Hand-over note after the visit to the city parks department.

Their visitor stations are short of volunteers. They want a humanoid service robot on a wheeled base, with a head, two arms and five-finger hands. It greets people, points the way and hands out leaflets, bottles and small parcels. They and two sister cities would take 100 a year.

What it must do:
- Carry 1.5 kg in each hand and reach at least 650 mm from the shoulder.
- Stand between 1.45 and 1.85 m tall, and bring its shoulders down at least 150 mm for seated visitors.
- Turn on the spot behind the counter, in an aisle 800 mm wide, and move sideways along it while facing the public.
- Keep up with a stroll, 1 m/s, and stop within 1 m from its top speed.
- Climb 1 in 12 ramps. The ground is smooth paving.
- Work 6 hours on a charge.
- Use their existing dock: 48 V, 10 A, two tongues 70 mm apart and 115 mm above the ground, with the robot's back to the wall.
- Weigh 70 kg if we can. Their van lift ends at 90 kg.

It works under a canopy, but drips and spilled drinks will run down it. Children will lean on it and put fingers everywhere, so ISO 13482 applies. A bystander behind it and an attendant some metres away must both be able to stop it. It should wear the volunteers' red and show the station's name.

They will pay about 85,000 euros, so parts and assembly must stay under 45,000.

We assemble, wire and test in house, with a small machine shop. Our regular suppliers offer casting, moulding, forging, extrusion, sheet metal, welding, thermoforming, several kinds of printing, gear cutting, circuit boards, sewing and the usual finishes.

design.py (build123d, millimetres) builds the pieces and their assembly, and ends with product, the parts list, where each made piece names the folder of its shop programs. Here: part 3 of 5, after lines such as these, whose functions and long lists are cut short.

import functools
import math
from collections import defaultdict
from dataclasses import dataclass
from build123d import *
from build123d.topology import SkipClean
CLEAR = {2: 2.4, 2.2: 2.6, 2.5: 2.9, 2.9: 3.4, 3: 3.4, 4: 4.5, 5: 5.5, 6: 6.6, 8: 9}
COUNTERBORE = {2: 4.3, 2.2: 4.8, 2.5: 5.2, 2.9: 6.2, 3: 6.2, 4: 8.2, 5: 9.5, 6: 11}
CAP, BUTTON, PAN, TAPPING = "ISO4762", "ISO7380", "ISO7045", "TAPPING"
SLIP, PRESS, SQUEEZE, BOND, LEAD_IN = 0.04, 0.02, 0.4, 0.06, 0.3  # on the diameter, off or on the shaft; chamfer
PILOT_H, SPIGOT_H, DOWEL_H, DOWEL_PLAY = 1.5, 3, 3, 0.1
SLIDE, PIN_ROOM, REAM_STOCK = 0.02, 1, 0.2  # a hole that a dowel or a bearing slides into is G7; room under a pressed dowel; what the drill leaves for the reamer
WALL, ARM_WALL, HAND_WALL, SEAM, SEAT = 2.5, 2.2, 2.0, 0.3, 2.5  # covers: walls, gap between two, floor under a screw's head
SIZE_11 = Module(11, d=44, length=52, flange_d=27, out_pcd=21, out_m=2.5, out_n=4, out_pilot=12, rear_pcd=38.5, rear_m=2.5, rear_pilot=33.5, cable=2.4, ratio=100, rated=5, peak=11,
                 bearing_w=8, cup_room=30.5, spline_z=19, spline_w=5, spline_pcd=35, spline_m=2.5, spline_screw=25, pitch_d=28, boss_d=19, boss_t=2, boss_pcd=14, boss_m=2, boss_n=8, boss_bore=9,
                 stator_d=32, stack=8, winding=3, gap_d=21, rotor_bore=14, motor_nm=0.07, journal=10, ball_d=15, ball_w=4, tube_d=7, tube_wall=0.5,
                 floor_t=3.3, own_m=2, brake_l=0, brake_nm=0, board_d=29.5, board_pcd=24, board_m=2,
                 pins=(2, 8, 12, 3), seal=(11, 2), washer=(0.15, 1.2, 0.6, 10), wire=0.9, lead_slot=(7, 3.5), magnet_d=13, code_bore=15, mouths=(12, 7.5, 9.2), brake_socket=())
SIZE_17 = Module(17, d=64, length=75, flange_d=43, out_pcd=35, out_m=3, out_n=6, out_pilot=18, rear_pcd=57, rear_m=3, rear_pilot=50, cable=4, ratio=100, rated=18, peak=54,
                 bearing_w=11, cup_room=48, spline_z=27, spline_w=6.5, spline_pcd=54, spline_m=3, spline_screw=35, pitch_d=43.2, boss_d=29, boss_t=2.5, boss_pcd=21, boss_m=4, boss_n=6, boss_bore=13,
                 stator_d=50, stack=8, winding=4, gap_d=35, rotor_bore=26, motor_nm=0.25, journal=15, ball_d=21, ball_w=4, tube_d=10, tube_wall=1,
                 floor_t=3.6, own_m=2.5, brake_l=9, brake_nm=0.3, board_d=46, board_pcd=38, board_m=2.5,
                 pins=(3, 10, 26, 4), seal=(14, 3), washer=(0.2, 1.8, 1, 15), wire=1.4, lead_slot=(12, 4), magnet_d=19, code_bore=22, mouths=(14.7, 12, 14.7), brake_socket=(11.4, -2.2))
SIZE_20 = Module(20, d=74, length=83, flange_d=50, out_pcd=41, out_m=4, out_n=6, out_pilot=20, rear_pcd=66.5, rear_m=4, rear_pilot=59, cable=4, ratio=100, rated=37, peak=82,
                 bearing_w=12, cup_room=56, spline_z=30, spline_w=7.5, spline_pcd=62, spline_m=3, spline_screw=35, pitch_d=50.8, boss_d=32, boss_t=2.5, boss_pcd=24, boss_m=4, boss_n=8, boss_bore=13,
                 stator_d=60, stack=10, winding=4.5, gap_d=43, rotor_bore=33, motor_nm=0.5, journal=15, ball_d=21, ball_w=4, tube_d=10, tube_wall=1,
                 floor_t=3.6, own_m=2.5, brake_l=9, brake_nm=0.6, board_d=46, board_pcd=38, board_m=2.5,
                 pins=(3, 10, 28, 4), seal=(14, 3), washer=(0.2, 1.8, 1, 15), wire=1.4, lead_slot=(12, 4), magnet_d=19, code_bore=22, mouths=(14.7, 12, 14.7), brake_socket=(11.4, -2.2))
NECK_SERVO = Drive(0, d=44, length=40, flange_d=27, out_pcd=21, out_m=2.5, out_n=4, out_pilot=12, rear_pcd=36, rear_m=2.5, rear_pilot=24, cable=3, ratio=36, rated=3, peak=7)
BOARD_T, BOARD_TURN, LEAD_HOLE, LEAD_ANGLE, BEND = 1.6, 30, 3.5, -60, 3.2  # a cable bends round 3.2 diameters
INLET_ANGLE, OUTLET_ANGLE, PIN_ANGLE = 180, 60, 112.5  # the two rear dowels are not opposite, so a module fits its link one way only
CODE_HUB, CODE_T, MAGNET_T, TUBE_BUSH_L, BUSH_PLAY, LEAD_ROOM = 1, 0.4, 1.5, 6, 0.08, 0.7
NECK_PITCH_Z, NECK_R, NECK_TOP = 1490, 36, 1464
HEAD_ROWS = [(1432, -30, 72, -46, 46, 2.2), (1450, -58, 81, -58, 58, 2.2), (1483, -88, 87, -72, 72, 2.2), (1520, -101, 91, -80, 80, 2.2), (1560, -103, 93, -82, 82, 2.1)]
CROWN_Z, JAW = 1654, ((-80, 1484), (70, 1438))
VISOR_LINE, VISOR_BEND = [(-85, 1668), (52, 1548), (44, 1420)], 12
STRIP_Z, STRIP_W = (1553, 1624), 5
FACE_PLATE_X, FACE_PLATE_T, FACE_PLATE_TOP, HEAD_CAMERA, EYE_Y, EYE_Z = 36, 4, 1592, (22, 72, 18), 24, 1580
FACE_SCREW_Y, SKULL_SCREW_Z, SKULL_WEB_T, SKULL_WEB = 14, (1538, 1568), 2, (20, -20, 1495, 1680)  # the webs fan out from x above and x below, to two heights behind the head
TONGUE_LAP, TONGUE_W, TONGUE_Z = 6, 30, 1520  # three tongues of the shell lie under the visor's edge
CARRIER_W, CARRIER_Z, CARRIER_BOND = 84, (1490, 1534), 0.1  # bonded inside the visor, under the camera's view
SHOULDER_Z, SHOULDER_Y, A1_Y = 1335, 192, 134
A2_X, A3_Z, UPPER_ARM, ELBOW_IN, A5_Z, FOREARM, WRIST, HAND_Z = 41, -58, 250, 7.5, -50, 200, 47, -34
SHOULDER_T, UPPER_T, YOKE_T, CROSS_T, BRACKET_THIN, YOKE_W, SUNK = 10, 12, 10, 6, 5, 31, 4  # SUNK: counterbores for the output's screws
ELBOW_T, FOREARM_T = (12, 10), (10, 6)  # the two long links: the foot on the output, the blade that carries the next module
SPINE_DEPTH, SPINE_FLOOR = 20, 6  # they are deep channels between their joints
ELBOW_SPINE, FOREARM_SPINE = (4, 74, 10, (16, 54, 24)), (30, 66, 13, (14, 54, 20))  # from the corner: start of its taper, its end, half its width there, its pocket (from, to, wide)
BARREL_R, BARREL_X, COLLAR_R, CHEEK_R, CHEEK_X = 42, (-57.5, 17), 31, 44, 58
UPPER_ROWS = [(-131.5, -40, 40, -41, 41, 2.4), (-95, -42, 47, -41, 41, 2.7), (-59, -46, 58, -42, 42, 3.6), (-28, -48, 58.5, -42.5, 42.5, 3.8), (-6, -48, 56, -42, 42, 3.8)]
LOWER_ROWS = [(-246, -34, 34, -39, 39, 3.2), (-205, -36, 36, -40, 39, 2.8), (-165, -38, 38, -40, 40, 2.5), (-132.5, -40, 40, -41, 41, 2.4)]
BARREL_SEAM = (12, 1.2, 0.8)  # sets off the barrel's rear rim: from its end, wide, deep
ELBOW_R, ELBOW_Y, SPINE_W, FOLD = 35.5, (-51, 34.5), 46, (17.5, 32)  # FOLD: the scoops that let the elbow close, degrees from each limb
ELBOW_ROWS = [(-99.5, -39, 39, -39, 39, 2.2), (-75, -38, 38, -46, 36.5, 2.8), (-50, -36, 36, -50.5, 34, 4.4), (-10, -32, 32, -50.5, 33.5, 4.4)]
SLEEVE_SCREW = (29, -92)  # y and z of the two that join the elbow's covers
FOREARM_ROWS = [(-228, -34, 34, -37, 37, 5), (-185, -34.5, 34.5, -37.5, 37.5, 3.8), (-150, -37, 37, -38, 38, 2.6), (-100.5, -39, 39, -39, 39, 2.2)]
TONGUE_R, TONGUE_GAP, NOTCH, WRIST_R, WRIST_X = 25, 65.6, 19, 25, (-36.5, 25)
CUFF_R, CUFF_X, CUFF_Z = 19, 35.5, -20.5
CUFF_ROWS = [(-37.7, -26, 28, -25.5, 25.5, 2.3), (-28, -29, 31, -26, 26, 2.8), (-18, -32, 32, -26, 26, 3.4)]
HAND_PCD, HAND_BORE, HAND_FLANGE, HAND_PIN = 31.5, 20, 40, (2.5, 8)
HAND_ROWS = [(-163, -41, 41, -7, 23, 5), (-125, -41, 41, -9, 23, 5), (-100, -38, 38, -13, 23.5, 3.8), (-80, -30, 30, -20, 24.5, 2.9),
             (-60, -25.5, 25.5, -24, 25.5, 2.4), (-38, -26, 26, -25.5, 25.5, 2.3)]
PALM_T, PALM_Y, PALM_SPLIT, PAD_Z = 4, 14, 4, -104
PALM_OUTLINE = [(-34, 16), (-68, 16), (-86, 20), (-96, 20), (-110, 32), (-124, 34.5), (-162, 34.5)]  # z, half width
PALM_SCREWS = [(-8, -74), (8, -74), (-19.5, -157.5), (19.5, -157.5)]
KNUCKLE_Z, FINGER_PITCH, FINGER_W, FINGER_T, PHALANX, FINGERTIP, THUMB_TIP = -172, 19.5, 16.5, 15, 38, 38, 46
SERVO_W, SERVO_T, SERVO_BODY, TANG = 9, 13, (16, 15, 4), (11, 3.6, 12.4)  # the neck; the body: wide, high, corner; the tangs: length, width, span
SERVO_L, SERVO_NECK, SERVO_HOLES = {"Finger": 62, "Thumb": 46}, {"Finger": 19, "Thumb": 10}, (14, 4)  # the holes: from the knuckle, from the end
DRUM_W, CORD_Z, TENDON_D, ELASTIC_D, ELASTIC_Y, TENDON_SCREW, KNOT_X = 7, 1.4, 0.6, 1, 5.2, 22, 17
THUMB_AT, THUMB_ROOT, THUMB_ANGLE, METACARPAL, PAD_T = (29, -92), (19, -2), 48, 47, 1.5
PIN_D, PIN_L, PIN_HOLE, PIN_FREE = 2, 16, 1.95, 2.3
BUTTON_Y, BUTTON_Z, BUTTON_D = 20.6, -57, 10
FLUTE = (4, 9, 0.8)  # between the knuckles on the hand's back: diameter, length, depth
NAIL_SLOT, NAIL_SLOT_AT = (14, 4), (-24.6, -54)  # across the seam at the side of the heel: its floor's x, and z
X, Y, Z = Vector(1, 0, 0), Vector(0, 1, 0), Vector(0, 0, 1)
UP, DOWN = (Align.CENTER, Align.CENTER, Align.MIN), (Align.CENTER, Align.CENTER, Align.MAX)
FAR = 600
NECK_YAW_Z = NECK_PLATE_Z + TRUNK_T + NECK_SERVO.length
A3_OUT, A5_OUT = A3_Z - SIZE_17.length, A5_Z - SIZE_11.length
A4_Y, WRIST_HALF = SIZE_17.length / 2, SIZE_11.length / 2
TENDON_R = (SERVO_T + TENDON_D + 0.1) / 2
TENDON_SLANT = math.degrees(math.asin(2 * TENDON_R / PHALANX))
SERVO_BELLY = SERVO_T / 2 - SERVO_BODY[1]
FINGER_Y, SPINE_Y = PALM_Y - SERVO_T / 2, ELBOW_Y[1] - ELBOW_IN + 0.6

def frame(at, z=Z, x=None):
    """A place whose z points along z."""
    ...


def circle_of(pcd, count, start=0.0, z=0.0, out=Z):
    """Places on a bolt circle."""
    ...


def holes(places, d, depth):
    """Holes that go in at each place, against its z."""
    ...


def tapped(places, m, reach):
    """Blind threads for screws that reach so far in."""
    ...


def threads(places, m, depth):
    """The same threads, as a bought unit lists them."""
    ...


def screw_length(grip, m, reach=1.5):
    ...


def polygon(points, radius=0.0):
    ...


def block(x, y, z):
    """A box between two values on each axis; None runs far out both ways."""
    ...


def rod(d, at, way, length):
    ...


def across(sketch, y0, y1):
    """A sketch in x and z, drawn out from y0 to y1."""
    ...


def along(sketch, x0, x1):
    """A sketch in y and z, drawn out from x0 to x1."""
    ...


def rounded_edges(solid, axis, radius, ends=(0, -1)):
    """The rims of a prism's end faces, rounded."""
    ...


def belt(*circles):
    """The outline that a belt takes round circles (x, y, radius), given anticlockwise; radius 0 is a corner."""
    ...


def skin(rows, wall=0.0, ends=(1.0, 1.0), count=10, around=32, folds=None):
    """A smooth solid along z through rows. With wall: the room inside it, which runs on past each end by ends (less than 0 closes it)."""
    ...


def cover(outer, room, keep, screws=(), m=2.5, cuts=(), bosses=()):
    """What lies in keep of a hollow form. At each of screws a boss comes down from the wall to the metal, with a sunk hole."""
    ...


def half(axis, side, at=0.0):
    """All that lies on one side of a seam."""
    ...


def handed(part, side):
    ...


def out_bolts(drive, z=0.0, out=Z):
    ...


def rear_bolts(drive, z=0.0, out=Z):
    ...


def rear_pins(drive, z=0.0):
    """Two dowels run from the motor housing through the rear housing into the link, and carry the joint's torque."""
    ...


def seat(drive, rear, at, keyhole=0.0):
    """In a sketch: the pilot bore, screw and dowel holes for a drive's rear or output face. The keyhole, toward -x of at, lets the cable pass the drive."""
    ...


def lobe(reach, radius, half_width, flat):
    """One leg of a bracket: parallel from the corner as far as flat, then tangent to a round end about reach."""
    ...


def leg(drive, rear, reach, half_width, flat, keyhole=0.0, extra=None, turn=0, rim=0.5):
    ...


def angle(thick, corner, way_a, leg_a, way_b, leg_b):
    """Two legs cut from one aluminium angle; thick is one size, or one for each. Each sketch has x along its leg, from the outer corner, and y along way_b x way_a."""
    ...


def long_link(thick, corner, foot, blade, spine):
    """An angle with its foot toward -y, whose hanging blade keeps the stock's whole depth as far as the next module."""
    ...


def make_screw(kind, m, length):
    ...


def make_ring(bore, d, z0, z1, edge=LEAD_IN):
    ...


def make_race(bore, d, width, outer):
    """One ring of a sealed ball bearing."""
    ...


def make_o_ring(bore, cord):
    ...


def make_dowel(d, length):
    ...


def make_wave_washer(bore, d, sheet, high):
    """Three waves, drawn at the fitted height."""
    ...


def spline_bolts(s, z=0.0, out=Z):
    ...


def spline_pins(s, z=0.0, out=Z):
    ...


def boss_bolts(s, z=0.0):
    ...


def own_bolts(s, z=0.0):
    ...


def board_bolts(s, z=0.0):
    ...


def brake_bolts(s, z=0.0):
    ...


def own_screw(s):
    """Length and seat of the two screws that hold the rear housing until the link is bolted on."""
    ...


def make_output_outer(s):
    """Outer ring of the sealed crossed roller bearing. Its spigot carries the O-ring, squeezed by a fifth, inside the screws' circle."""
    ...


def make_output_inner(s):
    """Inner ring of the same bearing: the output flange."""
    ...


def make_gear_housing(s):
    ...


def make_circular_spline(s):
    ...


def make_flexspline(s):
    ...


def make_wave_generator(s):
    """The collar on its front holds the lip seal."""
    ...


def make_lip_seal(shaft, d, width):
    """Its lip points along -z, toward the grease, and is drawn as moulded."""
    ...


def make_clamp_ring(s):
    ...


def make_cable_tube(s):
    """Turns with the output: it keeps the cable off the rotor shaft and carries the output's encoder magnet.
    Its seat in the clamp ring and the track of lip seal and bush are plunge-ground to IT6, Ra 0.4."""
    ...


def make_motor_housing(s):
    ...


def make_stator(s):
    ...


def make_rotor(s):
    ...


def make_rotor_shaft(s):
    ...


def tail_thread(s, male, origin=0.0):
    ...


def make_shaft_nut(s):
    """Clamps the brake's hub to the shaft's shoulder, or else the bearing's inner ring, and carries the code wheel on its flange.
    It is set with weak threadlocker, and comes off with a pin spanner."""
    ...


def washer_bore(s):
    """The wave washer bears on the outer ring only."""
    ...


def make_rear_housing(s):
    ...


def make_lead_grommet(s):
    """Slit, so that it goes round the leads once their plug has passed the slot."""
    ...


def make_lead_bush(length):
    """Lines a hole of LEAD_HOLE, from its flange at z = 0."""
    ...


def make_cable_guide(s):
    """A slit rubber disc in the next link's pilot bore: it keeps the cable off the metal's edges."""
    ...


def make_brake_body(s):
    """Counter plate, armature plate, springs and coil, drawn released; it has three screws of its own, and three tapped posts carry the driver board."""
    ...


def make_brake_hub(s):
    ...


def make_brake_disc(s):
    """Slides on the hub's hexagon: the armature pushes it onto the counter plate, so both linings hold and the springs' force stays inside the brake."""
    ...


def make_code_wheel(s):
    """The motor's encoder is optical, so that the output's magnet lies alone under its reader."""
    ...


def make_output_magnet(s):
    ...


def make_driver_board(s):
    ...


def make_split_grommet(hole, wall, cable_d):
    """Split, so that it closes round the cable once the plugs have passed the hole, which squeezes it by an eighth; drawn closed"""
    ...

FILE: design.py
# ======================================================================== Neck and head
def neck_screws():
    return [frame((0, NECK_SERVO.length / 2 + BRACKET_THIN, NECK_YAW_Z + z), Y) for z in (16, 46)]


def make_neck_bracket():
    s, out = NECK_SERVO, NECK_SERVO.length / 2 + BRACKET_THIN
    with BuildPart() as part:
        angle(BRACKET_THIN, (0, out, NECK_YAW_Z), -Y, leg(s, False, out, 15, 10), Z, leg(s, True, NECK_PITCH_Z - NECK_YAW_Z, 15, 55, s.d / 2 + 9))
        holes(neck_screws(), 2.5, BRACKET_THIN)
    return part.part


def make_neck_cover():
    sleeve = lambda wall: rod(2 * (NECK_R - wall), (0, 0, NECK_YAW_Z - 12 - wall), Z, NECK_TOP - NECK_YAW_Z + 12 + 2 * wall)
    return cover(sleeve(0), sleeve(HAND_WALL), block(None, None, None), neck_screws())


def face_places(x, z, out):
    return [frame((x, y, z), out) for y in (-FACE_SCREW_Y, FACE_SCREW_Y)]


def visor_screws(x, out):
    return face_places(x, NECK_PITCH_Z + 36, out)


def skull_screws():
    return [place for z in SKULL_SCREW_Z for place in face_places(FACE_PLATE_X - FACE_PLATE_T, z, -X)]


def make_head_frame():
    s, out, top = NECK_SERVO, NECK_SERVO.length / 2 + FACE_PLATE_T, FACE_PLATE_TOP - NECK_PITCH_Z
    with BuildSketch() as cheek:
        add(belt((0, top, 0), (0, 0, 0), (8, 0, 0), (FACE_PLATE_X, 0, 15), (8, top, 0)))
        seat(s, False, Pos(FACE_PLATE_X, 0))
    with BuildSketch() as face:
        add(polygon([(0, 0), (2 * out, 0), (2 * out, top), (0, top)]))
        fillet(face.vertices().group_by(Axis.X)[-1], 6)
    with BuildPart() as part:
        angle(FACE_PLATE_T, (FACE_PLATE_X, -out, NECK_PITCH_Z), -X, cheek.sketch, Y, face.sketch)
        holes(visor_screws(FACE_PLATE_X, X) + face_places(FACE_PLATE_X, EYE_Z, X), CLEAR[3], FACE_PLATE_T)
        holes(skull_screws(), 3, FACE_PLATE_T)
    return part.part


@functools.cache
def head_form(wall):
    z, x0, x1, y0, y1, n = HEAD_ROWS[-1]
    mid, rise = (x0 + x1) / 2, CROWN_Z - z
    dome = [(z + rise * math.sin(t), mid + (x0 - mid) * math.cos(t), mid + (x1 - mid) * math.cos(t), y0 * math.cos(t), y1 * math.cos(t), n)
            for t in (math.radians(a) for a in (15, 30, 45, 60, 72, 80, 86))]
    return skin(HEAD_ROWS + dome, wall, (1, -WALL), count=20)


def under_jaw():
    (x0, z0), (x1, z1) = JAW
    slope = (z1 - z0) / (x1 - x0)
    return across(polygon([(-150, z0 - slope * (150 + x0)), (-150, 1300), (150, 1300), (150, z0 + slope * (150 - x0))]), -FAR, FAR)


def visor_outline(way):
    """Seen from the side: all that lies ahead of the visor's seam (1), or behind it (-1)."""
    line = [(x + way * SEAM / 2, z) for x, z in VISOR_LINE]
    with BuildSketch() as sketch:
        add(polygon(line + [(way * 200, line[-1][1]), (way * 200, line[0][1])]))
        fillet(sketch.vertices().sort_by_distance((*line[1], 0))[0], VISOR_BEND)
    return sketch.sketch


def visor_side(way):
    return across(visor_outline(way), -FAR, FAR)


def strip_slot(side, gap=0.0):
    (x0, z0), (x1, z1) = VISOR_LINE[:2]
    slope = (x1 - x0) / (z1 - z0)
    low, high, wide = STRIP_Z[0] - gap, STRIP_Z[1] + gap, STRIP_W * math.hypot(1, slope) + gap
    at = lambda z, back: (x0 + slope * (z - z0) - back, z)
    return across(polygon([at(low, -gap), at(high, -gap), at(high, wide), at(low, wide)]), side * 20, side * 120)


def make_visor():
    """Tinted polycarbonate: the camera looks through it with its whole field."""
    return cover(head_form(0), head_form(WALL), visor_side(1), cuts=[under_jaw()])


def make_visor_carrier():
    ends = [p.position for p in visor_screws(FACE_PLATE_X, -X)]
    return cover(head_form(WALL + CARRIER_BOND), head_form(2 * WALL), block((0, FAR), (-CARRIER_W / 2, CARRIER_W / 2), CARRIER_Z), cuts=[rod(2.3, p, X, 12) for p in ends], bosses=[rod(10, p, X, 80) for p in ends])


def skull_webs():
    """Two upright webs and a level one tie the four screw tubes to each other, to the back of the head and to the crown."""
    (low, high), (above, below, bottom, top), t, front, back = SKULL_SCREW_Z, SKULL_WEB, SKULL_WEB_T / 2, FACE_PLATE_X - FACE_PLATE_T - 1, HEAD_ROWS[-1][1] - 7
    side = polygon([(front, low), (front, high), (above, high), (back, top), (back, bottom), (below, low)])
    return [*(across(side, y - t, y + t) for y in (-FACE_SCREW_Y, FACE_SCREW_Y)), block((back, front), (-FACE_SCREW_Y, FACE_SCREW_Y), ((low + high) / 2 - t, (low + high) / 2 + t))]


def skull_tongues():
    """At the crown and at both cheeks."""
    band = lambda x0, x1: across(polygon([(x + x0, z) for x, z in VISOR_LINE] + [(x + x1, z) for x, z in VISOR_LINE[::-1]]), -FAR, FAR)
    rebate, w = band(-2 * SEAM, 2 * TONGUE_LAP).cut(head_form(WALL + SEAM)), TONGUE_W / 2
    return [cover(head_form(WALL / 2), head_form(2 * WALL), band(-TONGUE_LAP, TONGUE_LAP) & zone, cuts=[rebate])
            for zone in (block(None, (-w, w), (EYE_Z, 3 * FAR)), block(None, None, (TONGUE_Z - w, TONGUE_Z + w)))]


def make_skull():
    shell = cover(head_form(0), head_form(WALL), visor_side(-1), skull_screws(), 3, [under_jaw(), strip_slot(-1, 0.1), strip_slot(1, 0.1)], skull_webs())
    with BuildPart() as skull, SkipClean():
        for part in (shell, *skull_tongues()):
            add(part, clean=False)
    return skull.part


def make_light_strip(side):
    return cover(head_form(0), head_form(WALL), strip_slot(side))


# ======================================================================== Arm brackets
# Yoke: about the shoulder's centre, turning with the first axis
def yoke_screws(way):
    return [frame((x, A1_Y - SHOULDER_Y + 4, way * 26), Z * way) for x in (-42, -16)]


def make_shoulder_yoke():
    s, back, drop = SIZE_20, SIZE_20.length - A2_X + SHOULDER_T, SHOULDER_Y - A1_Y
    with BuildPart() as part:
        angle(SHOULDER_T, (-back, -drop, 0), X, leg(s, False, back, 26, 20), Y, leg(s, True, drop, 26, 16, drop - SHOULDER_T - 0.5))
        tapped(yoke_screws(1) + yoke_screws(-1), 2.5, 5.5)
    return part.part


# Upper arm: about the shoulder's centre
def cheek_screws(side=1):
    return [frame((x, side * 22, z), Y * side) for x, z in ((A2_X + 4, -34), (A2_X - 2, A3_Z + UPPER_T - 4))]


def upper_back_screws():
    return [frame((-39, y, A3_Z + UPPER_T / 2), -X) for y in (-6, 6)]


def make_upper_bracket():
    front = A2_X + UPPER_T
    tab = Pos(front, 0) * polygon([(0, -26), (39, -11), (39, 11), (0, 26)])
    with BuildPart() as part:
        angle(UPPER_T, (front, 0, A3_Z), Z, leg(SIZE_20, False, -A3_Z, 22, 30, SIZE_20.d / 2 + 8, rim=1.5), -X, leg(SIZE_17, True, front, 22, 20, extra=tab))
        holes([frame((front, 0, 0), X, Z) * p for p in out_bolts(SIZE_20)], COUNTERBORE[SIZE_20.out_m], SUNK)
        tapped(cheek_screws(1) + cheek_screws(-1) + upper_back_screws(), 2.5, 5.5)
    return part.part


def spine_screws(side, y, top, spine):
    """For the covers of a long link whose outer face lies at y: beyond both ends of its pocket, and in the pocket's floor."""
    start, stop, _ = spine[-1]
    return [frame((0, y, top - z), Y) for z in (start - 7, stop + 6)] if side > 0 else [frame((x, y - SPINE_DEPTH, top - (start + stop) / 2), -Y) for x in (-7.5, 7.5)]

def lower_screws(side):
    return spine_screws(side, A4_Y - ELBOW_IN + ELBOW_T[1], A3_OUT, ELBOW_SPINE)


def make_elbow_bracket():
    s, out = SIZE_17, A4_Y - ELBOW_IN + ELBOW_T[1]
    with BuildPart() as part:
        long_link(ELBOW_T, (0, out, A3_OUT), leg(s, False, out, 20, 26), leg(s, True, UPPER_ARM + A3_OUT, 20, 18, s.d / 2 + 10), ELBOW_SPINE)
        tapped(lower_screws(1), 2.5, 5.5)
        holes(lower_screws(-1), 2.5, SPINE_FLOOR)
    return part.part


# Forearm: about the elbow's centre
def elbow_screws(way):
    return [frame((way * YOKE_W / 2, y, z), X * way) for y, z in ((-A4_Y - 3, A5_Z + YOKE_T), (-28, A5_Z + YOKE_T / 2))]


def make_forearm_yoke():
    out = A4_Y + YOKE_T
    with BuildPart() as part:
        angle(YOKE_T, (0, -out, A5_Z), Z, leg(SIZE_17, False, -A5_Z, YOKE_W / 2, 21, -A5_Z - YOKE_T - 0.5), Y, leg(SIZE_11, True, out, YOKE_W / 2, 25))
        holes([frame((0, -out, 0), -Y, Z) * p for p in out_bolts(SIZE_17)], COUNTERBORE[SIZE_17.out_m], SUNK)
        tapped(elbow_screws(1) + elbow_screws(-1), 2.5, 5.5)
    return part.part


def forearm_screws(side):
    return spine_screws(side, WRIST_HALF + FOREARM_T[1], A5_OUT, FOREARM_SPINE)


def make_forearm_bracket():
    s, out = SIZE_11, WRIST_HALF + FOREARM_T[1]
    with BuildPart() as part:
        long_link(FOREARM_T, (0, out, A5_OUT), leg(s, False, out, 15, 24), leg(s, True, FOREARM + A5_OUT, 15, 36, s.d / 2 + 8), FOREARM_SPINE)
        tapped(forearm_screws(1), 2.5, 3.5)
        holes(forearm_screws(-1), 2.5, SPINE_FLOOR)
    return part.part


# Wrist: about the centre of its first axis
def wrist_screws(x):
    return [frame((x, y, -28.5), -X) for y in (-18.5, 18.5)]


def make_wrist_cross(side):
    s, out, root = SIZE_11, WRIST_HALF + CROSS_T, CROSS_T + 4
    with BuildSketch() as first:  # its y runs down
        add(belt((0, 41, 0), (0, 19, 0), (root, 19, 0), (out, 0, 14), (out, 25, 7), (root, 41, 0)))
        fillet(first.vertices().sort_by_distance((root, 19, 0))[0], 3.2)
        seat(s, False, Pos(out, 0) * Rot(0, 0, -90), s.d / 2 + 5)
    with BuildSketch() as second:
        add(belt((0, 41, 0), (0, 19, 0), (out + 6, 22, 3), (out + 18.5, 28.5, 3.5), (out, WRIST, s.d / 2), (root, 41, 0)))
        fillet(second.vertices().sort_by_distance((root, 41, 0))[0], 3.2)
        seat(s, True, Pos(out, WRIST) * Rot(0, 0, 90), s.d / 2 + 2.5)
    with BuildPart() as part:
        angle(CROSS_T, (-out, -out, 0), X, first.sketch, Y, second.sketch)
        holes(wrist_screws(-out), CLEAR[2.2], CROSS_T)
    return handed(part.part, side)


# Hand: about the wrist's last axis
def cuff_screws(side):
    return [frame((x, side * 14, z), Y * side) for x, z in ((WRIST_HALF + BRACKET_THIN / 2 + 0.5, -22), (21, HAND_Z + BRACKET_THIN / 2))]


def hand_bolts(z):
    return circle_of(HAND_PCD, 4, 45, z)


def hand_pins(z):
    return circle_of(HAND_PCD, 2, 0, z)


def make_hand_bracket():
    s, out = SIZE_11, WRIST_HALF + BRACKET_THIN
    with BuildSketch() as flange:
        add(lobe(out, HAND_FLANGE / 2, 14, 14))
        with Locations((out, 0)):
            Circle(HAND_BORE / 2, mode=Mode.SUBTRACT)
    with BuildPart() as part:
        angle(BRACKET_THIN, (out, 0, HAND_Z), Z, leg(s, False, -HAND_Z, 14, 18, s.d / 2 + 6), -X, flange.sketch)
        holes(hand_bolts(HAND_Z + BRACKET_THIN), CLEAR[3], BRACKET_THIN)
        holes(hand_pins(HAND_Z + BRACKET_THIN), HAND_PIN[0] + SLIDE, BRACKET_THIN)
        tapped(cuff_screws(1) + cuff_screws(-1), 2.5, 3.5)
    return part.part


# ======================================================================== Arm covers
@functools.cache
def shoulder_form(wall):
    inboard, r = A1_Y - SHOULDER_Y, BARREL_R - wall
    side, collar_end = belt((inboard - 12, COLLAR_R - 2 - wall, 0), (inboard - 12, wall + 2 - COLLAR_R, 0), (0, 0, r)), inboard + SHOULDER_T + 0.5
    with BuildPart() as form:
        add(rounded_edges(along(side, BARREL_X[0] + wall, BARREL_X[1] - wall), Axis.X, 5 - wall, (0,)))
        add(rod(2 * (COLLAR_R - 1 - wall), (0, collar_end + bool(wall), 0), -Y, SHOULDER_T + 6))
        if wall:
            add(along(side, 0, FAR / 10) & block(None, (collar_end - 0.5, FAR), None))
    return form.part


def make_shoulder_cover(way):
    rim, wide, deep = BARREL_SEAM
    seam = block((BARREL_X[0] + rim, BARREL_X[0] + rim + wide), None, None).cut(shoulder_form(deep))
    return cover(shoulder_form(0), shoulder_form(WALL), half("z", way) & block(None, (A1_Y - SHOULDER_Y - 0.5, FAR), None), yoke_screws(way), cuts=[seam])


@functools.cache
def upper_form(wall):
    start = BARREL_X[1] - 3 - wall
    with BuildPart() as form:
        add(skin(UPPER_ROWS, wall))
        add(rounded_edges(rod(2 * (CHEEK_R - wall), (start, 0, 0), X, CHEEK_X - wall - start), Axis.X, 13 - wall, (-1,)))
    return form.part


def shoulder_room():
    """What the upper arm keeps clear for the shoulder's barrel over its whole swing."""
    x = (-FAR, BARREL_X[1] + 0.8)
    return [rod(2 * BARREL_R + 2, (x[0], 0, 0), X, x[1] - x[0]), block(x, (-FAR, 0), (-BARREL_R - 1.2, FAR)), block(x, None, (-24, FAR))]


@functools.cache
def upper_cover(way):
    return cover(upper_form(0), upper_form(ARM_WALL), half("x", way, 6), cheek_screws() if way > 0 else upper_back_screws(), cuts=shoulder_room())


def make_upper_cover(way, side):
    return handed(upper_cover(way), side)


def scoop(z, way, degrees, wall):
    """The wedge in front of the elbow at z that the other limb folds into; way: where this limb lies."""
    t = math.radians(degrees)
    ray = lambda r: (r * math.sin(t) - wall * math.cos(t), z + way * (r * math.cos(t) + wall * math.sin(t)))
    return across(polygon([ray(0), ray(200), (200, z), (200, z - way * 60), (0, z - way * 60)]), -FAR, FAR)


@functools.cache
def lower_form(wall):
    inner, outer = SPINE_Y, A4_Y - ELBOW_IN + ELBOW_T[1] + 4.5
    top, spine = LOWER_ROWS[-1][0] + bool(wall), SPINE_W / 2 - wall
    side = belt((spine, top + 20, 0), (-spine, top + 20, 0), (0, -UPPER_ARM, ELBOW_R + 0.5 - wall))
    with BuildPart() as form, SkipClean():
        add(skin(LOWER_ROWS, wall, count=8), clean=False)
        add(scoop(-UPPER_ARM, 1, FOLD[0], wall), clean=False, mode=Mode.SUBTRACT)
        add(rounded_edges(across(side, inner - 0.1 * wall, outer - wall), Axis.Y, 4.5 - wall, (-1,)) & block(None, None, (-FAR, top)), clean=False)
    return form.part


@functools.cache
def lower_cover(way):
    barrel = [rod(2 * ELBOW_R + 1.6, (0, -FAR, -UPPER_ARM), Y, 2 * FAR)] if way < 0 else []
    return cover(lower_form(0), lower_form(ARM_WALL), half("y", way, SPINE_Y - SEAM / 2), lower_screws(way), cuts=barrel)


def make_lower_cover(way, side):
    return handed(lower_cover(way), side)


@functools.cache
def elbow_form(wall):
    with BuildPart() as form:
        add(skin(ELBOW_ROWS, wall, count=8))
        add(scoop(0, -1, FOLD[1], wall), mode=Mode.SUBTRACT)
        add(rounded_edges(rod(2 * (ELBOW_R - wall), (0, ELBOW_Y[0] + wall, 0), Y, ELBOW_Y[1] - ELBOW_Y[0] - wall + bool(wall)), Axis.Y, 5 - wall, (0,)))
    return form.part


def sleeve_screws():
    y, z = SLEEVE_SCREW
    return [frame((0, k * y, z), -X) for k in (-1, 1)]


@functools.cache
def elbow_cover(way):
    """Near the forearm's seam two more screws draw the halves together."""
    ends = [p.position for p in sleeve_screws()]
    cuts = [rod(1.75, p, X, FAR) if way > 0 else rod(CLEAR[2.2], p, -X, FAR).fuse(rod(COUNTERBORE[2.2], p - X * SEAT, -X, FAR)) for p in ends]
    return cover(elbow_form(0), elbow_form(ARM_WALL), half("x", way), elbow_screws(way), cuts=cuts, bosses=[rod(7.4, p, X * way, FAR) for p in ends])


def make_elbow_cover(way, side):
    return handed(elbow_cover(way), side)


@functools.cache
def forearm_form(wall):
    return skin(FOREARM_ROWS, wall)


def make_forearm_cover(way):
    """Ends in a round tongue over the wrist's first axis."""
    notch = NOTCH - FOREARM
    with BuildSketch() as side:
        add(belt((TONGUE_R + 2, notch, 0), (-TONGUE_R - 2, notch, 0), (0, -FOREARM, TONGUE_R)))
        add(polygon([(-60, notch), (60, notch), (60, 0), (-60, 0)]))
    keep = across(side.sketch, way * SEAM / 2, way * FAR)
    return cover(forearm_form(0), forearm_form(ARM_WALL), keep, forearm_screws(way), cuts=[block(None, (-TONGUE_GAP / 2, TONGUE_GAP / 2), (-FAR, notch))])


@functools.cache
def wrist_form(wall):
    r, back, front = WRIST_R - wall, WRIST_X[0] + wall, WRIST_X[1] - wall
    side = belt((0, 0, r), (back, -24, 0), (back, -WRIST - r - 1, 0), (front, -WRIST - r - 1, 0))
    end = belt((r, WRIST_R + 5, 0), (-r, WRIST_R + 5, 0), (0, -WRIST, r))
    with BuildPart() as form:
        add(across(side, -FAR, FAR))
        add(rounded_edges(along(end, back, FAR), Axis.X, 3.5 - wall, (0,)), mode=Mode.INTERSECT)
    return form.part


def make_wrist_cover(way, side):
    """Black. Two screws go through the back half and the cross into the posts of the front half."""
    out, r = WRIST_HALF + CROSS_T, SIZE_11.d / 2 + 0.7
    cuts = [rod(2 * r, (0, -FAR, 0), Y, 2 * FAR), rod(2 * r, (0, 0, -WRIST), X, FAR), block((-3, 3), (-FAR, 0), (-r - 5, 0))]
    if way > 0:
        posts = [rod(5.6, p.position, X, FAR) for p in wrist_screws(-WRIST_HALF)]
        cuts += [rod(1.75, p.position, X, 9) for p in wrist_screws(-WRIST_HALF)]
        part = cover(wrist_form(0), wrist_form(HAND_WALL), half("x", 1), cuts=cuts, bosses=posts)
    else:
        cuts.append(block((-out - 0.4, 0), (-FAR, 2.5 - WRIST_R), (-WRIST - 8, -18.5)))
        part = cover(wrist_form(0), wrist_form(HAND_WALL), half("x", -1), wrist_screws(-out), 2.2, cuts)
    return handed(part, side)


@functools.cache
def cuff_form(wall):
    low, r = CUFF_ROWS[0][0] - bool(wall), CUFF_R - wall
    cheek = belt((-r, low - 9, 0), (r, low - 9, 0), (0, 0, r))
    with BuildPart() as form, SkipClean():
        add(skin(CUFF_ROWS, wall, count=5), clean=False)
        add(rounded_edges(along(cheek, 12, CUFF_X - wall), Axis.X, 4 - wall, (-1,)) & block(None, None, (low, FAR)), clean=False)
    return form.part


def make_cuff(way):
    x = WRIST_X[1] + 0.6
    room = [rod(2 * WRIST_R + 1.4, (-FAR, 0, 0), X, FAR + x), block((-FAR, x), None, (CUFF_Z, FAR))]
    return cover(cuff_form(0), cuff_form(HAND_WALL), half("y", way), cuff_screws(way), cuts=room)


# ======================================================================== Hand
def finger_places():
    """Each knuckle: x along the finger, y to the back of the hand, z along the hinge."""
    return [frame((k * FINGER_PITCH, FINGER_Y, KNUCKLE_Z), X, -Z) for k in (1.5, 0.5, -0.5, -1.5)]


def swing_place():
    return frame((THUMB_AT[0], FINGER_Y, THUMB_AT[1]), Z, X)


def thumb_place():
    """The thumb's knuckle, on the metacarpal."""
    t = math.radians(THUMB_ANGLE)
    way = Vector(math.cos(t), 0, -math.sin(t))
    return frame(Vector(THUMB_ROOT[0], 0, THUMB_ROOT[1]) + way * METACARPAL, Y, way) * Rot(180, 0, 0)


def servo_bolts(kind, out=0.0):
    return [frame((x, SERVO_T / 2 + out, 0), Y) for x in (-SERVO_HOLES[0], SERVO_HOLES[1] - SERVO_L[kind])]


def servo_body(x0, x1, more=0.0):
    """The section of a servo's body, larger by more at its sides and its belly."""
    wide, _, corner = SERVO_BODY
    body = block((x0, x1), (SERVO_BELLY - more, SERVO_T / 2), (-wide / 2 - more, wide / 2 + more))
    return body.fillet(corner, body.edges().filter_by(Axis.X))


def tendon_screw():
    return frame((-TENDON_SCREW, SERVO_T / 2 + PALM_T, 0), Y)


def hand_board_bolts(y, out):
    return [frame((0, y, z), out) for z in (-45, -66)]


def make_palm_frame(side):
    out = PALM_Y + PALM_T
    rim = [(HAND_Z - z, w) for z, w in PALM_OUTLINE]
    with BuildSketch() as plate:
        add(polygon([(u, -w) for u, w in rim] + rim[::-1]))
        fillet(plate.vertices().filter_by(lambda v: v.X > 1), 5)
    with BuildSketch() as flange:
        Rectangle(out, 2 * PALM_OUTLINE[0][1], align=(Align.MIN, Align.CENTER))
        with Locations((out, 0)):
            Circle(HAND_FLANGE / 2)
            Circle(HAND_BORE / 2, mode=Mode.SUBTRACT)
        split(bisect_by=Plane.YZ)
        fillet(flange.vertices().filter_by(lambda v: PALM_T < v.X < 2 * PALM_T), 3.2)
    with BuildPart() as part:
        angle(PALM_T, (0, out, HAND_Z), -Z, plate.sketch, -Y, flange.sketch)
        holes(hand_bolts(HAND_Z), 3, PALM_T)
        holes(hand_pins(HAND_Z), HAND_PIN[0], PALM_T)
        holes([p * b for p in finger_places() for b in servo_bolts("Finger", PALM_T)] + [swing_place() * b for b in servo_bolts("Thumb", PALM_T)], CLEAR[2], PALM_T)
        holes([frame((x, out, z), Y) for x, z in PALM_SCREWS], 5.5, PALM_T)
        holes([frame((0, out, BUTTON_Z), Y)], LEAD_HOLE, PALM_T)
        holes(hand_board_bolts(out, Y) + [p * tendon_screw() for p in finger_places()], 2, PALM_T)
    return handed(part.part, side)


def make_hand_board():
    with BuildPart() as board:
        add(block((-13, 13), (PALM_Y - 4.6, PALM_Y - 3), (-69, -42)))
        add(block((-10, 10), (PALM_Y - 8, PALM_Y - 4.6), (-61, -50)))
        with Locations(*hand_board_bolts(PALM_Y, Y)):
            Cylinder(2.2, 3, align=DOWN)
        holes(hand_board_bolts(PALM_Y, Y), CLEAR[2], 5)
    return board.part


def make_finger_servo(kind, output):
    """A worm gear servo that lies behind its knuckle; the output has a lever, the tang, on each side and a hole for the pin.
    The body holds a brushless motor 13 across and its planetary gear, the neck a bevel pair, the worm and a hardened wheel of 20 teeth, module 0.5, 6 wide."""
    with BuildPart() as part:
        if output:
            Cylinder(3.4, SERVO_W + 0.4)
            for side in (-1, 1):
                add(block((-3, TANG[0]), (-TANG[1] / 2, TANG[1] / 2), (side * (SERVO_W / 2 + 0.2), side * TANG[2] / 2)))
            Cylinder(PIN_D / 2, TANG[2], mode=Mode.SUBTRACT)
        else:
            with BuildSketch():
                add(belt((-SERVO_NECK[kind], SERVO_T / 2, 0), (-SERVO_NECK[kind], -SERVO_T / 2, 0), (0, 0, SERVO_T / 2)))
                Circle(3.45, mode=Mode.SUBTRACT)
            extrude(amount=SERVO_W / 2, both=True)
            add(servo_body(-SERVO_L[kind], -SERVO_NECK[kind]))
            holes(servo_bolts(kind), 2, 5)
    return part.part


def knuckle_fork():
    """Cuts a fork that straddles a servo's nose and slides onto its tangs, with the hole for the pin."""
    add(block((-FAR, SERVO_T / 2 + 1), None, (-SERVO_W / 2 - 0.4, SERVO_W / 2 + 0.4)), mode=Mode.SUBTRACT)
    for side in (-1, 1):
        add(block((-FAR, TANG[0] + 0.3), (-TANG[1] / 2 - 0.15, TANG[1] / 2 + 0.15), (side * SERVO_W / 2, side * (TANG[2] / 2 + 0.2))), mode=Mode.SUBTRACT)
    Cylinder(PIN_HOLE / 2, FAR, mode=Mode.SUBTRACT)


def segment(length, root, tip, width=FINGER_W):
    """A finger's segment along x, round at both ends and flat toward the palm."""
    return rounded_edges(Solid.extrude(Pos(0, 0, -width / 2) * belt((0, 0, root), (length, tip - root, tip)), Z * width), Axis.Z, 2.5 if tip > 5 else tip - 1)


def tangent(degrees):
    """Where the tendon leaves a drum, in its own plane; x points along it, anticlockwise."""
    return Rot(0, 0, degrees) * Pos(TENDON_R, 0, -CORD_Z) * Rot(0, 0, 90)


def make_phalanx():
    """Forked at both ends. The tendon crosses inside it, from the back of the servo's nose to the underside of the fingertip's drum."""
    r = FINGER_T / 2
    with BuildPart() as part:
        add(rounded_edges(Solid.extrude(Pos(0, 0, -FINGER_W / 2) * belt((0, 0, r), (PHALANX, 0, r)), Z * FINGER_W), Axis.Z, 2.5))
        knuckle_fork()
        add(block((PHALANX - r - 0.5, FAR), None, (-DRUM_W / 2 - 0.3, DRUM_W / 2 + 0.3)), mode=Mode.SUBTRACT)
        holes([Pos(PHALANX, 0, FAR / 2)], PIN_HOLE, FAR)
        add(tangent(90 - TENDON_SLANT) * rod(1.8, (0, 0, 0), -X, PHALANX), mode=Mode.SUBTRACT)
        add(rod(1.6, (0, ELASTIC_Y, CORD_Z), X, PHALANX).fuse(rod(2.6, (0, ELASTIC_Y, CORD_Z), X, r + 3)), mode=Mode.SUBTRACT)  # the elastic cord and its knot
    return part.part


def make_fingertip():
    """Its drum is as large as the servo's nose, so the tip bends as far as the knuckle. The tendon closes it; an elastic cord opens it."""
    r, drum, groove = FINGER_T / 2, SERVO_T / 2, ELASTIC_Y - ELASTIC_D / 2 - 0.1
    with BuildPart() as part:
        add(segment(FINGERTIP - 5.5, r, 5.5, FINGER_W - 1) & block((r + 0.5, FAR), None, None))
        Cylinder(drum, DRUM_W)
        add(block((0, r + 0.5), (-1.5, drum - 0.2), (-DRUM_W / 2, DRUM_W / 2)))
        Cylinder(PIN_FREE / 2, FAR, mode=Mode.SUBTRACT)
        add(tangent(-TENDON_SLANT) * rod(1.4, (0, 0, 0), X, 20).fuse(rod(2.4, (6.5, 0, 0), X, 20)), mode=Mode.SUBTRACT)  # the tendon and its crimp
        with BuildSketch(Plane.XY.offset(CORD_Z)):
            add(polygon([(-r, -1), (0, -1), (0, groove), (3, groove), (3, r), (-r, r)]))
            Circle(groove, mode=Mode.SUBTRACT)
        extrude(amount=0.8, both=True, mode=Mode.SUBTRACT)
        add(rod(1.6, (0, ELASTIC_Y, CORD_Z), (KNOT_X, -ELASTIC_Y, 0), KNOT_X + 1), mode=Mode.SUBTRACT)
        add(rod(3.6, (KNOT_X, 2, CORD_Z), -Y, FAR), mode=Mode.SUBTRACT)  # the elastic's knot lies under the pad
    return part.part


def make_thumb_tip():
    with BuildPart() as part:
        add(segment(THUMB_TIP - 5.5, FINGER_T / 2, 5.5))
        knuckle_fork()
    return part.part


def make_finger_pad():
    with BuildPart() as pad:
        with BuildSketch():
            RectangleRounded(19, 10, 3)
        extrude(amount=PAD_T)
    return pad.part


def make_metacarpal():
    """Swings on one servo's tangs and holds the thumb's servo in its socket; the same in both hands."""
    end, w, r, bolts = -SERVO_L["Thumb"], SERVO_BODY[0] / 2 + HAND_WALL, FINGER_T / 2, [thumb_place() * b for b in servo_bolts("Thumb", HAND_WALL)]
    with BuildPart() as part:
        add(rounded_edges(Solid.extrude(Pos(0, 0, -FINGER_W / 2) * belt((0, 0, r - 1), (THUMB_ROOT[0], 0, r - 1)), Z * FINGER_W), Axis.Z, 2))
        socket = block((end - WALL, -r - 1.5), (SERVO_BELLY - HAND_WALL, SERVO_T / 2 + HAND_WALL), (-w, w))
        add(thumb_place() * socket.fillet(SERVO_BODY[2] + HAND_WALL, socket.edges().filter_by(Axis.X)))
        knuckle_fork()
        add(thumb_place() * servo_body(end - 0.3, 0, 0.2), mode=Mode.SUBTRACT)
        holes(bolts, CLEAR[2], HAND_WALL)
        holes([b * Pos(0, 0, 20) for b in bolts], COUNTERBORE[2] + 0.5, 20)
        add(thumb_place() * rod(5, (end + 4, 0, 0), -Y, 20), mode=Mode.SUBTRACT)  # way for the servo's leads
    return part.part


@functools.cache
def hand_form(wall):
    return skin(HAND_ROWS, wall, count=12)


def thumb_notch():
    return block((THUMB_AT[0] - 11.5, FAR), (-FAR, PALM_Y + 2.5), (THUMB_AT[1] - 22, THUMB_AT[1] + 11))


def nail_slot():
    (long, wide), (x, z) = NAIL_SLOT, NAIL_SLOT_AT
    return along(Pos(PALM_SPLIT, z) * belt(((wide - long) / 2, 0, wide / 2), ((long - wide) / 2, 0, wide / 2)), x, -FAR)


@functools.cache
def hand_cover(which):
    """The back has four pegs that pass through the frame; the heel and the palm are screwed to them."""
    if which == "back":
        pegs = [rod(5.2, (x, PALM_Y + 0.3, z), Y, 30).fuse(rod(8.5, (x, PALM_Y + PALM_T, z), Y, 30)) for x, z in PALM_SCREWS]
        cuts = [thumb_notch(), nail_slot(), rod(BUTTON_D + 0.1, (0, 0, BUTTON_Z), Y, FAR), *(rod(1.75, (x, PALM_Y, z), Y, 7.6) for x, z in PALM_SCREWS)]
        (d, length, deep), (end, *_, back, _) = FLUTE, HAND_ROWS[0]
        cuts += [rod(d, (k * FINGER_PITCH, back + d / 2 - deep, end + length), -Z, 2 * length) for k in (-1, 0, 1)]
        return cover(hand_form(0), hand_form(HAND_WALL), half("y", 1, PALM_SPLIT), cuts=cuts, bosses=pegs)
    way = 1 if which == "heel" else -1
    screws = [frame((x, PALM_Y, z), -Y) for x, z in PALM_SCREWS if (z - PAD_Z) * way > 0]
    return cover(hand_form(0), hand_form(HAND_WALL), half("y", -1, PALM_SPLIT) & half("z", way, PAD_Z), screws, 2.2, [thumb_notch(), nail_slot()])


def make_hand_cover(which, side):
    return handed(hand_cover(which), side)


# ======================================================================== Putting it together
PIECES, COPIES, BODIES = {}, defaultdict(list), defaultdict(list)
JOINS, JOINTS, COUPLES, DRIVES, TOOLS, CABLES = [], [], [], [], [], []
SIDES = {-1: "right", 1: "left"}
ALU, STEEL, NYLON = "aluminium 6061-T6", "mild steel S235", "PA12"
WHITE, GREY, DARK, BLACK, RED = "#eceef1 paint", "#a9afb8 plastic", "#45474c paint", "#17181b paint", "#d21f2b fabric"
SILVER = "anodised aluminium"


def made(name, material, finish, maker, *args, **more):
    PIECES.setdefault(name, (maker, args, {"folder": name.lower().replace(" ", "_"), "material": material, "finish": finish, **more}))
    return name


def bought(name, sold_as, maker, *args, **more):
    PIECES.setdefault(name, (maker, args, {"bought": sold_as, **more}))
    return name


def way_of(place, way=Z):
    return (place * Pos(way)).position - place.position


def mirrored(place):
    """The same place on the right side."""
    plane, flip = Plane(place), lambda v: Vector(v.X, -v.Y, v.Z)
    return Plane(flip(plane.origin), flip(plane.x_dir), flip(plane.z_dir)).location


class Stage:
    """The steps that build the robot, or a group that is built aside."""

    def __init__(self, name=None):
        self.name, self.steps = name, []

    def add(self, piece, place, body):
        COPIES[piece].append(place)
        BODIES[body].append(name := f"{piece}-{len(COPIES[piece])}")
        return name

    def step(self, names, way=None, travel=120):
        self.steps.append({"put": names, **({"from": list(way), "travel": travel} if way is not None and self.steps else {})})
        return names

    def put(self, piece, place, body, way=None, travel=120):
        """way: where it comes from, in the piece's own directions."""
        return self.step([self.add(piece, place, body)], way and way_of(place, way), travel)[0]

    def unit(self, parts, way=None, travel=120):
        """The parts (piece, place, body) of one bought unit."""
        return self.step([self.add(*part) for part in parts], way and way_of(parts[0][1], way), travel)

    def screws(self, kind, m, length, places, body):
        """Those that go into metal are set with medium threadlocker."""
        size = f"{m}x{length}" if kind == TAPPING else f"M{m}x{length}"
        title = {CAP: "Cap screw", BUTTON: "Button screw", PAN: "Pan screw", TAPPING: "Tapping screw"}[kind]
        piece = bought(f"{title} {size}", f"{kind} {size}", make_screw, kind, m, length)
        return self.step([self.add(piece, place, body) for place in places], way_of(places[0]), length + 1)

    def dowels(self, d, length, places, body, *tight_in):
        """Each place is a dowel's inner end, and its z points out."""
        piece = bought(f"Dowel {d}x{length}", f"ISO2338 {d}x{length}", make_dowel, d, length)
        names = self.step([self.add(piece, place, body) for place in places], way_of(places[0]), length + 1)
        JOINS.extend([name, other, "press"] for name in names for other in tight_in)

    def take(self, group, way=None, travel=120):
        self.steps.append({"group": group.name, "steps": group.steps})
        first = all("group" in step for step in self.steps)
        self.steps.append({"put": ["@" + group.name], **({} if first else {"from": list(way), "travel": travel})})

    def cover(self, piece, place, body, way, screws, m=2.5, length=8, travel=120):
        name = self.put(piece, place, body, way, travel)
        self.screws(BUTTON, m, length, [place * p * Pos(0, 0, SEAT) for p in screws], body)
        return name

    def bolt_rear(self, s, place, thick, body):
        grip = thick + (s.length - s.split_z if s.size else 0)
        self.screws(BUTTON, s.rear_m, screw_length(grip, s.rear_m), [place * p for p in rear_bolts(s, s.length + thick)], body)

    def bolt_output(self, s, place, thick, body, link, sunk=0):
        """link: the piece that is bolted on, in its latest copy."""
        self.screws(CAP if sunk else BUTTON, s.out_m, screw_length(thick - sunk, s.out_m), [place * p for p in out_bolts(s, sunk - thick, -Z)], body)
        fits = s if s.size else SIZE_11
        guide = made(f"Cable guide {fits.size}", "rubber", "black rubber", make_cable_guide, fits)
        JOINS.append([self.put(guide, place * Pos(0, 0, -PILOT_H - fits.guide_t), body, -Z, thick + 2), f"{link}-{len(COPIES[link])}", "press"])


def hinge(name, on, moves, place, axis=Z, limits=None, pose=0):
    JOINTS.append({"name": name, "type": "hinge", "on": on, "moves": moves, "at": list(place.position), "axis": list(way_of(place, axis)),
                   **({"range": [limit - pose for limit in limits]} if limits else {})})


def drive(joint, by, rated, peak, speed, brake):
    DRIVES.append({"joint": joint, "by": by, "rated": rated, "peak": peak, "speed": speed, "brake": brake})


def spots(body, place, *points):
    return [(body, (place * Pos(point)).position) for point in points]


def cable(d, corners, finish="black rubber"):
    """A cable along corners (body, point), each of them rounded."""
    points = [point for _, point in corners]
    ways, runs = zip(*(((b - a).normalized(), (b - a).length) for a, b in zip(points, points[1:])))
    backs = [0, *(BEND * d * math.tan(math.radians(a.get_angle(b)) / 2) for a, b in zip(ways, ways[1:])), 0]
    room = [min(1, run / max(a + b, 1e-6)) for run, a, b in zip(runs, backs, backs[1:])]
    through = [(*corners[0], ways[0])]
    for k, (body, point) in enumerate(corners[1:-1], 1):
        back = backs[k] * min(room[k - 1], room[k])
        through += [(body, point - ways[k - 1] * back, ways[k - 1]), (body, point + ways[k] * back, ways[k])]
    through.append((*corners[-1], ways[-1]))
    kept = [p for p, after in zip(through, through[1:]) if (after[1] - p[1]).length > 0.3] + through[-1:]
    CABLES.append({"d": d, "finish": finish, "through": [[body, list(point), list(way)] for body, point, way in kept]})


def pair(d, corners, apart):
    """Two leads side by side."""
    for way, finish in ((1, "red plastic"), (-1, "black plastic")):
        cable(d, [(body, point + apart * (way * 0.55 * d)) for body, point in corners], finish)


def servo_leads(corners, apart, d=0.8):
    """12 V, ground and the data line, side by side."""
    for way, finish in ((1, "red plastic"), (0, "black plastic"), (-1, "white plastic")):
        cable(d, [(body, point + apart * (way * 1.1 * d)) for body, point in corners], finish)


def dive(s, d):
    """How far past the axis, and at what z of the module, a cable turns down into the cable tube."""
    past, bend = s.tube_d / 2 - s.tube_wall - d / 2 - 0.4, BEND * d
    return past, s.board_z + BOARD_T + bend + 0.1 - math.sqrt((bend - d / 2) ** 2 - (bend - past - s.tube_d / 2) ** 2)


def plugged_in(s, body, housing):
    """The end of the bus cable that comes to a module's driver."""
    return spots(body, housing, (-s.mouths[0], 0, s.board_z + BOARD_T + s.cable / 2 + 0.4))


def passed_on(s, body, housing, d):
    """From the driver's second socket to the cable tube."""
    past, high = dive(s, d)
    return spots(body, housing * Rot(0, 0, OUTLET_ANGLE), (s.mouths[1], 0, high), (-past, 0, high))


def ball_bearing(stage, sizes, place, outer_body, inner_body, way):
    bore, d, width = sizes
    sold_as = f"ball bearing {bore} x {d} x {width}, sealed"
    rings = [bought(f"Bearing {bore}x{d} {which} ring", sold_as, make_race, *sizes, which == "outer", material="bearing steel", finish="bright steel") for which in ("outer", "inner")]
    return stage.unit([(rings[0], place, outer_body), (rings[1], place, inner_body)], way)


def split_grommet(piece, *sizes):
    return bought(piece, "split sealing grommet for a {} hole, wall {}, bore {}".format(*sizes), make_split_grommet, *sizes, material="rubber EPDM", finish="black rubber")


def o_ring(bore, cord):
    return bought(f"O-ring {bore:g}x{cord:g}", f"ORING {bore:g}x{cord:g}", make_o_ring, bore, cord)


def lead_bush(stage, place, length, body, wall):
    piece = bought(f"Lead bush {length}", f"silicone cable bush for a {LEAD_HOLE} hole, {length} long", make_lead_bush, length, material="silicone", finish="black rubber")
    JOINS.append([stage.put(piece, place, body, Z, 8), wall, "press"])

def module(s, joint, place, out, fixed, moving, sense, speed):
    """One joint module as a group. place and out: its housing and its output; sense: 1 if the joint's plus turns the output about +z."""
    n, rotor, share = s.size, joint + " rotor", s.d ** 3 / 64 ** 3
    reducer = f"strain wave reducer, {'high-torque ' * (n == 32)}cup set {n} with large bore, {s.ratio} to 1, dowel holes, wave generator with flatted bore and seal seat"
    roller = f"crossed roller output bearing for size {n} strain wave sets, sealed, {s.d} x {s.bearing_w}"
    motor = f"frameless torque motor {s.stator_d} x {s.stack}, 48 V, {s.motor_nm} N m"
    steel = dict(material="bearing steel", finish="bright steel")

    # Close spigots centre the cup and the circular spline on the output bearing; the cup is clocked to 0.02 of run-out before its screws are tightened.
    front = Stage(joint + " output")
    flange = bought(f"Output flange {n}", roller, make_output_inner, s, **steel,
                    threads=threads(out_bolts(s, 0, -Z), s.out_m, s.bearing_w - 1) + threads(boss_bolts(s, s.boss_z), s.boss_m, s.bearing_w - 1))
    front.unit([(bought(f"Output bearing ring {n}", roller, make_output_outer, s, **steel), place, fixed), (flange, out, moving)])
    seal = s.cup_room - 2 * s.cord, s.cord  # the circular spline's two faces get a liquid gasket, which is left out
    front.put(o_ring(*seal), place * Pos(0, 0, s.bearing_w + SPIGOT_H / 2), fixed, Z)
    cup = front.put(bought(f"Flexspline {n}", reducer, make_flexspline, s, material="alloy steel", finish="bright steel"), out, moving, Z)
    clamp = front.put(made(f"Clamp ring {n}", "aluminium 7075-T6", "aluminium", make_clamp_ring, s), out, moving, Z)
    front.screws(CAP, s.boss_m, screw_length(2 * s.boss_t, s.boss_m, 1.25), [out * p for p in boss_bolts(s, s.boss_z + 2 * s.boss_t)], moving)
    front.put(made(f"Gear housing {n}", ALU, SILVER, make_gear_housing, s), place, fixed, Z)
    front.put(bought(f"Circular spline {n}", reducer, make_circular_spline, s, material="cast iron", finish="grey steel"), place, fixed, Z)

    # Both bearings are pressed onto the shaft by their inner rings. The rear one floats against a wave washer. The front one slides into its seat,
    # and is bonded while a ring gauge in the circular spline's seat centres the shaft's nose. The wave generator, bored to H6, is pressed on with the shaft's rear end on an anvil.
    back, spindle, balls, (pin_d, short, long, _) = Stage(joint + " motor"), Stage(joint + " shaft"), (s.journal, s.ball_d, s.ball_w), s.pins
    housing = back.put(made(f"Motor housing {n}", ALU, SILVER, make_motor_housing, s), place, fixed)
    back.dowels(pin_d, short, [place * p for p in spline_pins(s, s.spline_end + short / 2, -Z)], fixed, housing)
    back.dowels(pin_d, long, [place * p for p in rear_pins(s, s.pin_z)], fixed, housing)
    stator = back.put(bought(f"Stator {n}", motor, make_stator, s, material="electrical steel and copper", finish="copper", grams=round(70 * share)), place, fixed, Z)
    shaft = spindle.put(made(f"Rotor shaft {n}", "aluminium 7075-T6", "aluminium", make_rotor_shaft, s, threads=tail_thread(s, True)), place, rotor)
    bush = spindle.put(bought(f"Tube bush {s.tube_d}", f"dry-running polymer sleeve bush {s.tube_d} x {s.bush_d} x {TUBE_BUSH_L}", make_ring, s.tube_d + BUSH_PLAY, s.bush_d + 2 * PRESS, -TUBE_BUSH_L, 0, 0.15,
                              material="acetal (POM)", finish="grey plastic"), place * Pos(0, 0, s.shaft_end), rotor, Z, 20)
    magnets = spindle.put(bought(f"Rotor {n}", motor, make_rotor, s, material="steel and magnets", finish="grey steel", grams=round(26 * share)), place, rotor, Z)
    first = ball_bearing(spindle, balls, place * Pos(0, 0, s.front_z), fixed, rotor, -Z)
    second = ball_bearing(spindle, balls, place * Pos(0, 0, s.rear_z), fixed, rotor, Z)
    back.take(spindle, way_of(place))
    (sheet, free, fitted, newtons), rim = s.washer, s.ball_d - 0.5
    back.put(bought(f"Wave washer {s.ball_d}", f"wave spring washer {rim} x {washer_bore(s)} x {sheet}, free height {free}, {newtons} N at {fitted}", make_wave_washer, washer_bore(s), rim, sheet, fitted,
                    material="spring steel", finish="blackened steel", flexible=True), place * Pos(0, 0, s.rear_z + s.ball_w), fixed, Z, 40)
    rear = back.put(made(f"Rear housing {n}", ALU, SILVER, make_rear_housing, s), place, fixed, Z)
    grommet = back.put(bought(f"Lead grommet {n}", "slit silicone grommet for a slot {} x {}, wall {}".format(*s.lead_slot, s.floor_t), make_lead_grommet, s, material="silicone", finish="black rubber"), place, fixed, Z, 25)
    back.screws(CAP, s.own_m, own_screw(s)[0], [place * p for p in own_bolts(s, own_screw(s)[1])], fixed)
    plug = back.put(bought(f"Wave generator {n}", reducer, make_wave_generator, s, **steel, grams=round(44 * share)), place, rotor, -Z)
    lip = back.put(bought(f"Lip seal {s.tube_d}", "shaft sealing ring without spring, NBR, {} x {} x {}".format(s.tube_d, *s.seal), make_lip_seal, s.tube_d, *s.seal, material="rubber NBR", finish="black rubber"),
                   place * Pos(0, 0, s.spline_z), rotor, -Z, 20)

    whole = Stage(joint + " module")
    whole.take(front)
    whole.take(back, way_of(place))
    whole.screws(CAP, s.spline_m, s.spline_screw, [place * p for p in spline_bolts(s, s.spline_end + 2 * s.spline_m - s.spline_screw, -Z)], fixed)
    if s.brake_l:
        brake = f"spring-applied brake, slim, {s.brake_nm} N m, 48 V, disc floating on a hexagon hub with flatted bore {s.tail_d}"
        coil = bought(f"Brake body {n}", brake, make_brake_body, s, material="steel and copper", finish="zinc steel", grams=round(s.board_d ** 2 * s.brake_l / 290),
                      threads=threads(board_bolts(s, s.board_z), s.board_m, 3 * s.board_m))
        disc = bought(f"Brake disc {n}", brake, make_brake_disc, s, material="steel with linings", finish="black linings", grams=round(s.board_d ** 2 / 400))
        hub = bought(f"Brake hub {n}", brake, make_brake_hub, s, material="steel", finish="bright steel")
        whole.unit([(coil, place, fixed), (disc, place, rotor), (hub, place, rotor)], Z)
        whole.screws(CAP, s.board_m, s.brake_screw, [place * p for p in brake_bolts(s, s.brake_seat)], fixed)

    # Code wheel and magnet are centred and bonded on their carriers at the bench, and go in last: the tube from the rear, the way the seal's lip points, down to the flange's shoulder.
    # To open the module, the tube is drawn with an expanding mandrel and the nut unscrewed; neither bond is broken.
    coder, liner = Stage(joint + " code wheel"), Stage(joint + " tube")
    nut = coder.put(made(f"Shaft nut {s.tail_d}", "brass C360", "brass", make_shaft_nut, s, threads=tail_thread(s, False, s.ring_z)), place * Pos(0, 0, s.ring_z), rotor)
    wheel = coder.put(bought(f"Code wheel {s.tube_d}", f"reflective optical code wheel with index, {s.code_d:g} x {s.code_bore} x {CODE_T}", make_code_wheel, s, material="aluminium", finish="chrome"),
                      place * Pos(0, 0, s.ring_z), rotor, Z, 10)
    whole.take(coder, way_of(place), 30)
    tube = liner.put(made(f"Cable tube {n}", "stainless steel 304", "stainless steel", make_cable_tube, s), out, moving)
    magnet = liner.put(bought(f"Output magnet {s.tube_d}", f"ring magnet, sintered NdFeB N{45 if n == 32 else 35}SH, magnetised across, {s.magnet_d} x {s.tube_d} x {MAGNET_T}", make_output_magnet, s,
                              material="NdFeB", finish="nickel", grams=round((s.magnet_d ** 2 - s.tube_d ** 2) * MAGNET_T / 170, 1)), out * Pos(0, 0, s.magnet_z), moving, Z, 10)
    whole.take(liner, way_of(place))
    if not s.brake_l:
        high = round(s.board_z - s.floor_z, 1)
        spacer = bought("Board spacer", f"round spacer {2 * s.board_m} x {s.board_m + 0.2} x {high}", make_ring, s.board_m + 0.2, 2 * s.board_m, 0, high, 0, material="brass", finish="nickel")
        whole.step([whole.add(spacer, place * p, fixed) for p in board_bolts(s, s.floor_z)], way_of(place), 20)
    board = made("Joint driver" if n in (17, 20) else f"Driver board {n}", "FR4", "green", make_driver_board, SIZE_17 if n == 20 else s)
    whole.put(board, place * Pos(0, 0, s.board_z) * Rot(0, 0, BOARD_TURN), fixed, Z)
    top = s.board_z + BOARD_T
    whole.screws(CAP, s.board_m, screw_length(BOARD_T, s.board_m) if s.brake_l else screw_length(top - s.floor_z, s.board_m, 1), [place * p for p in board_bolts(s, top)], fixed)

    JOINS.extend([[stator, housing, "glue"], [magnets, shaft, "glue"], [wheel, nut, "glue"], [magnet, tube, "glue"], [first[0], housing, "glue"], [tube, clamp, "press"], [plug, shaft, "press"],
                  [first[1], shaft, "press"], [second[1], shaft, "press"], [bush, shaft, "press"], [lip, plug, "press"], [grommet, rear, "press"]])
    leads, high = place * Rot(0, 0, LEAD_ANGLE), top + 1.1 * s.wire
    for k, colour in enumerate(("red", "yellow", "blue"), -1):
        y = 1.1 * s.wire * k
        cable(s.wire, spots(fixed, leads, (s.lead_r, y, s.stack_z + s.stack + s.winding), (s.lead_r, y, high), (s.mouths[2], y, high)), f"{colour} plastic")
    if s.brake_l:
        r, y = s.board_d / 2 - 2.5, s.lead_slot[0] / 2 - 1.6
        socket = spots(fixed, place * Rot(0, 0, BOARD_TURN), (*s.brake_socket, top + 2.6))
        pair(0.8, spots(fixed, leads, (r - 2, y + 4, s.floor_z + s.brake_l), (r, y, s.board_z), (r, y, top + 2.6)) + socket, way_of(leads, Y))
    hinge(rotor, fixed, rotor, place)
    COUPLES.append({"follows": rotor, "drive": joint, "ratio": -sense * s.ratio, "between": [plug, cup], "unit": True})
    drive(joint, [stator, magnets], s.rated, s.peak, speed, bool(s.brake_l))
    return whole
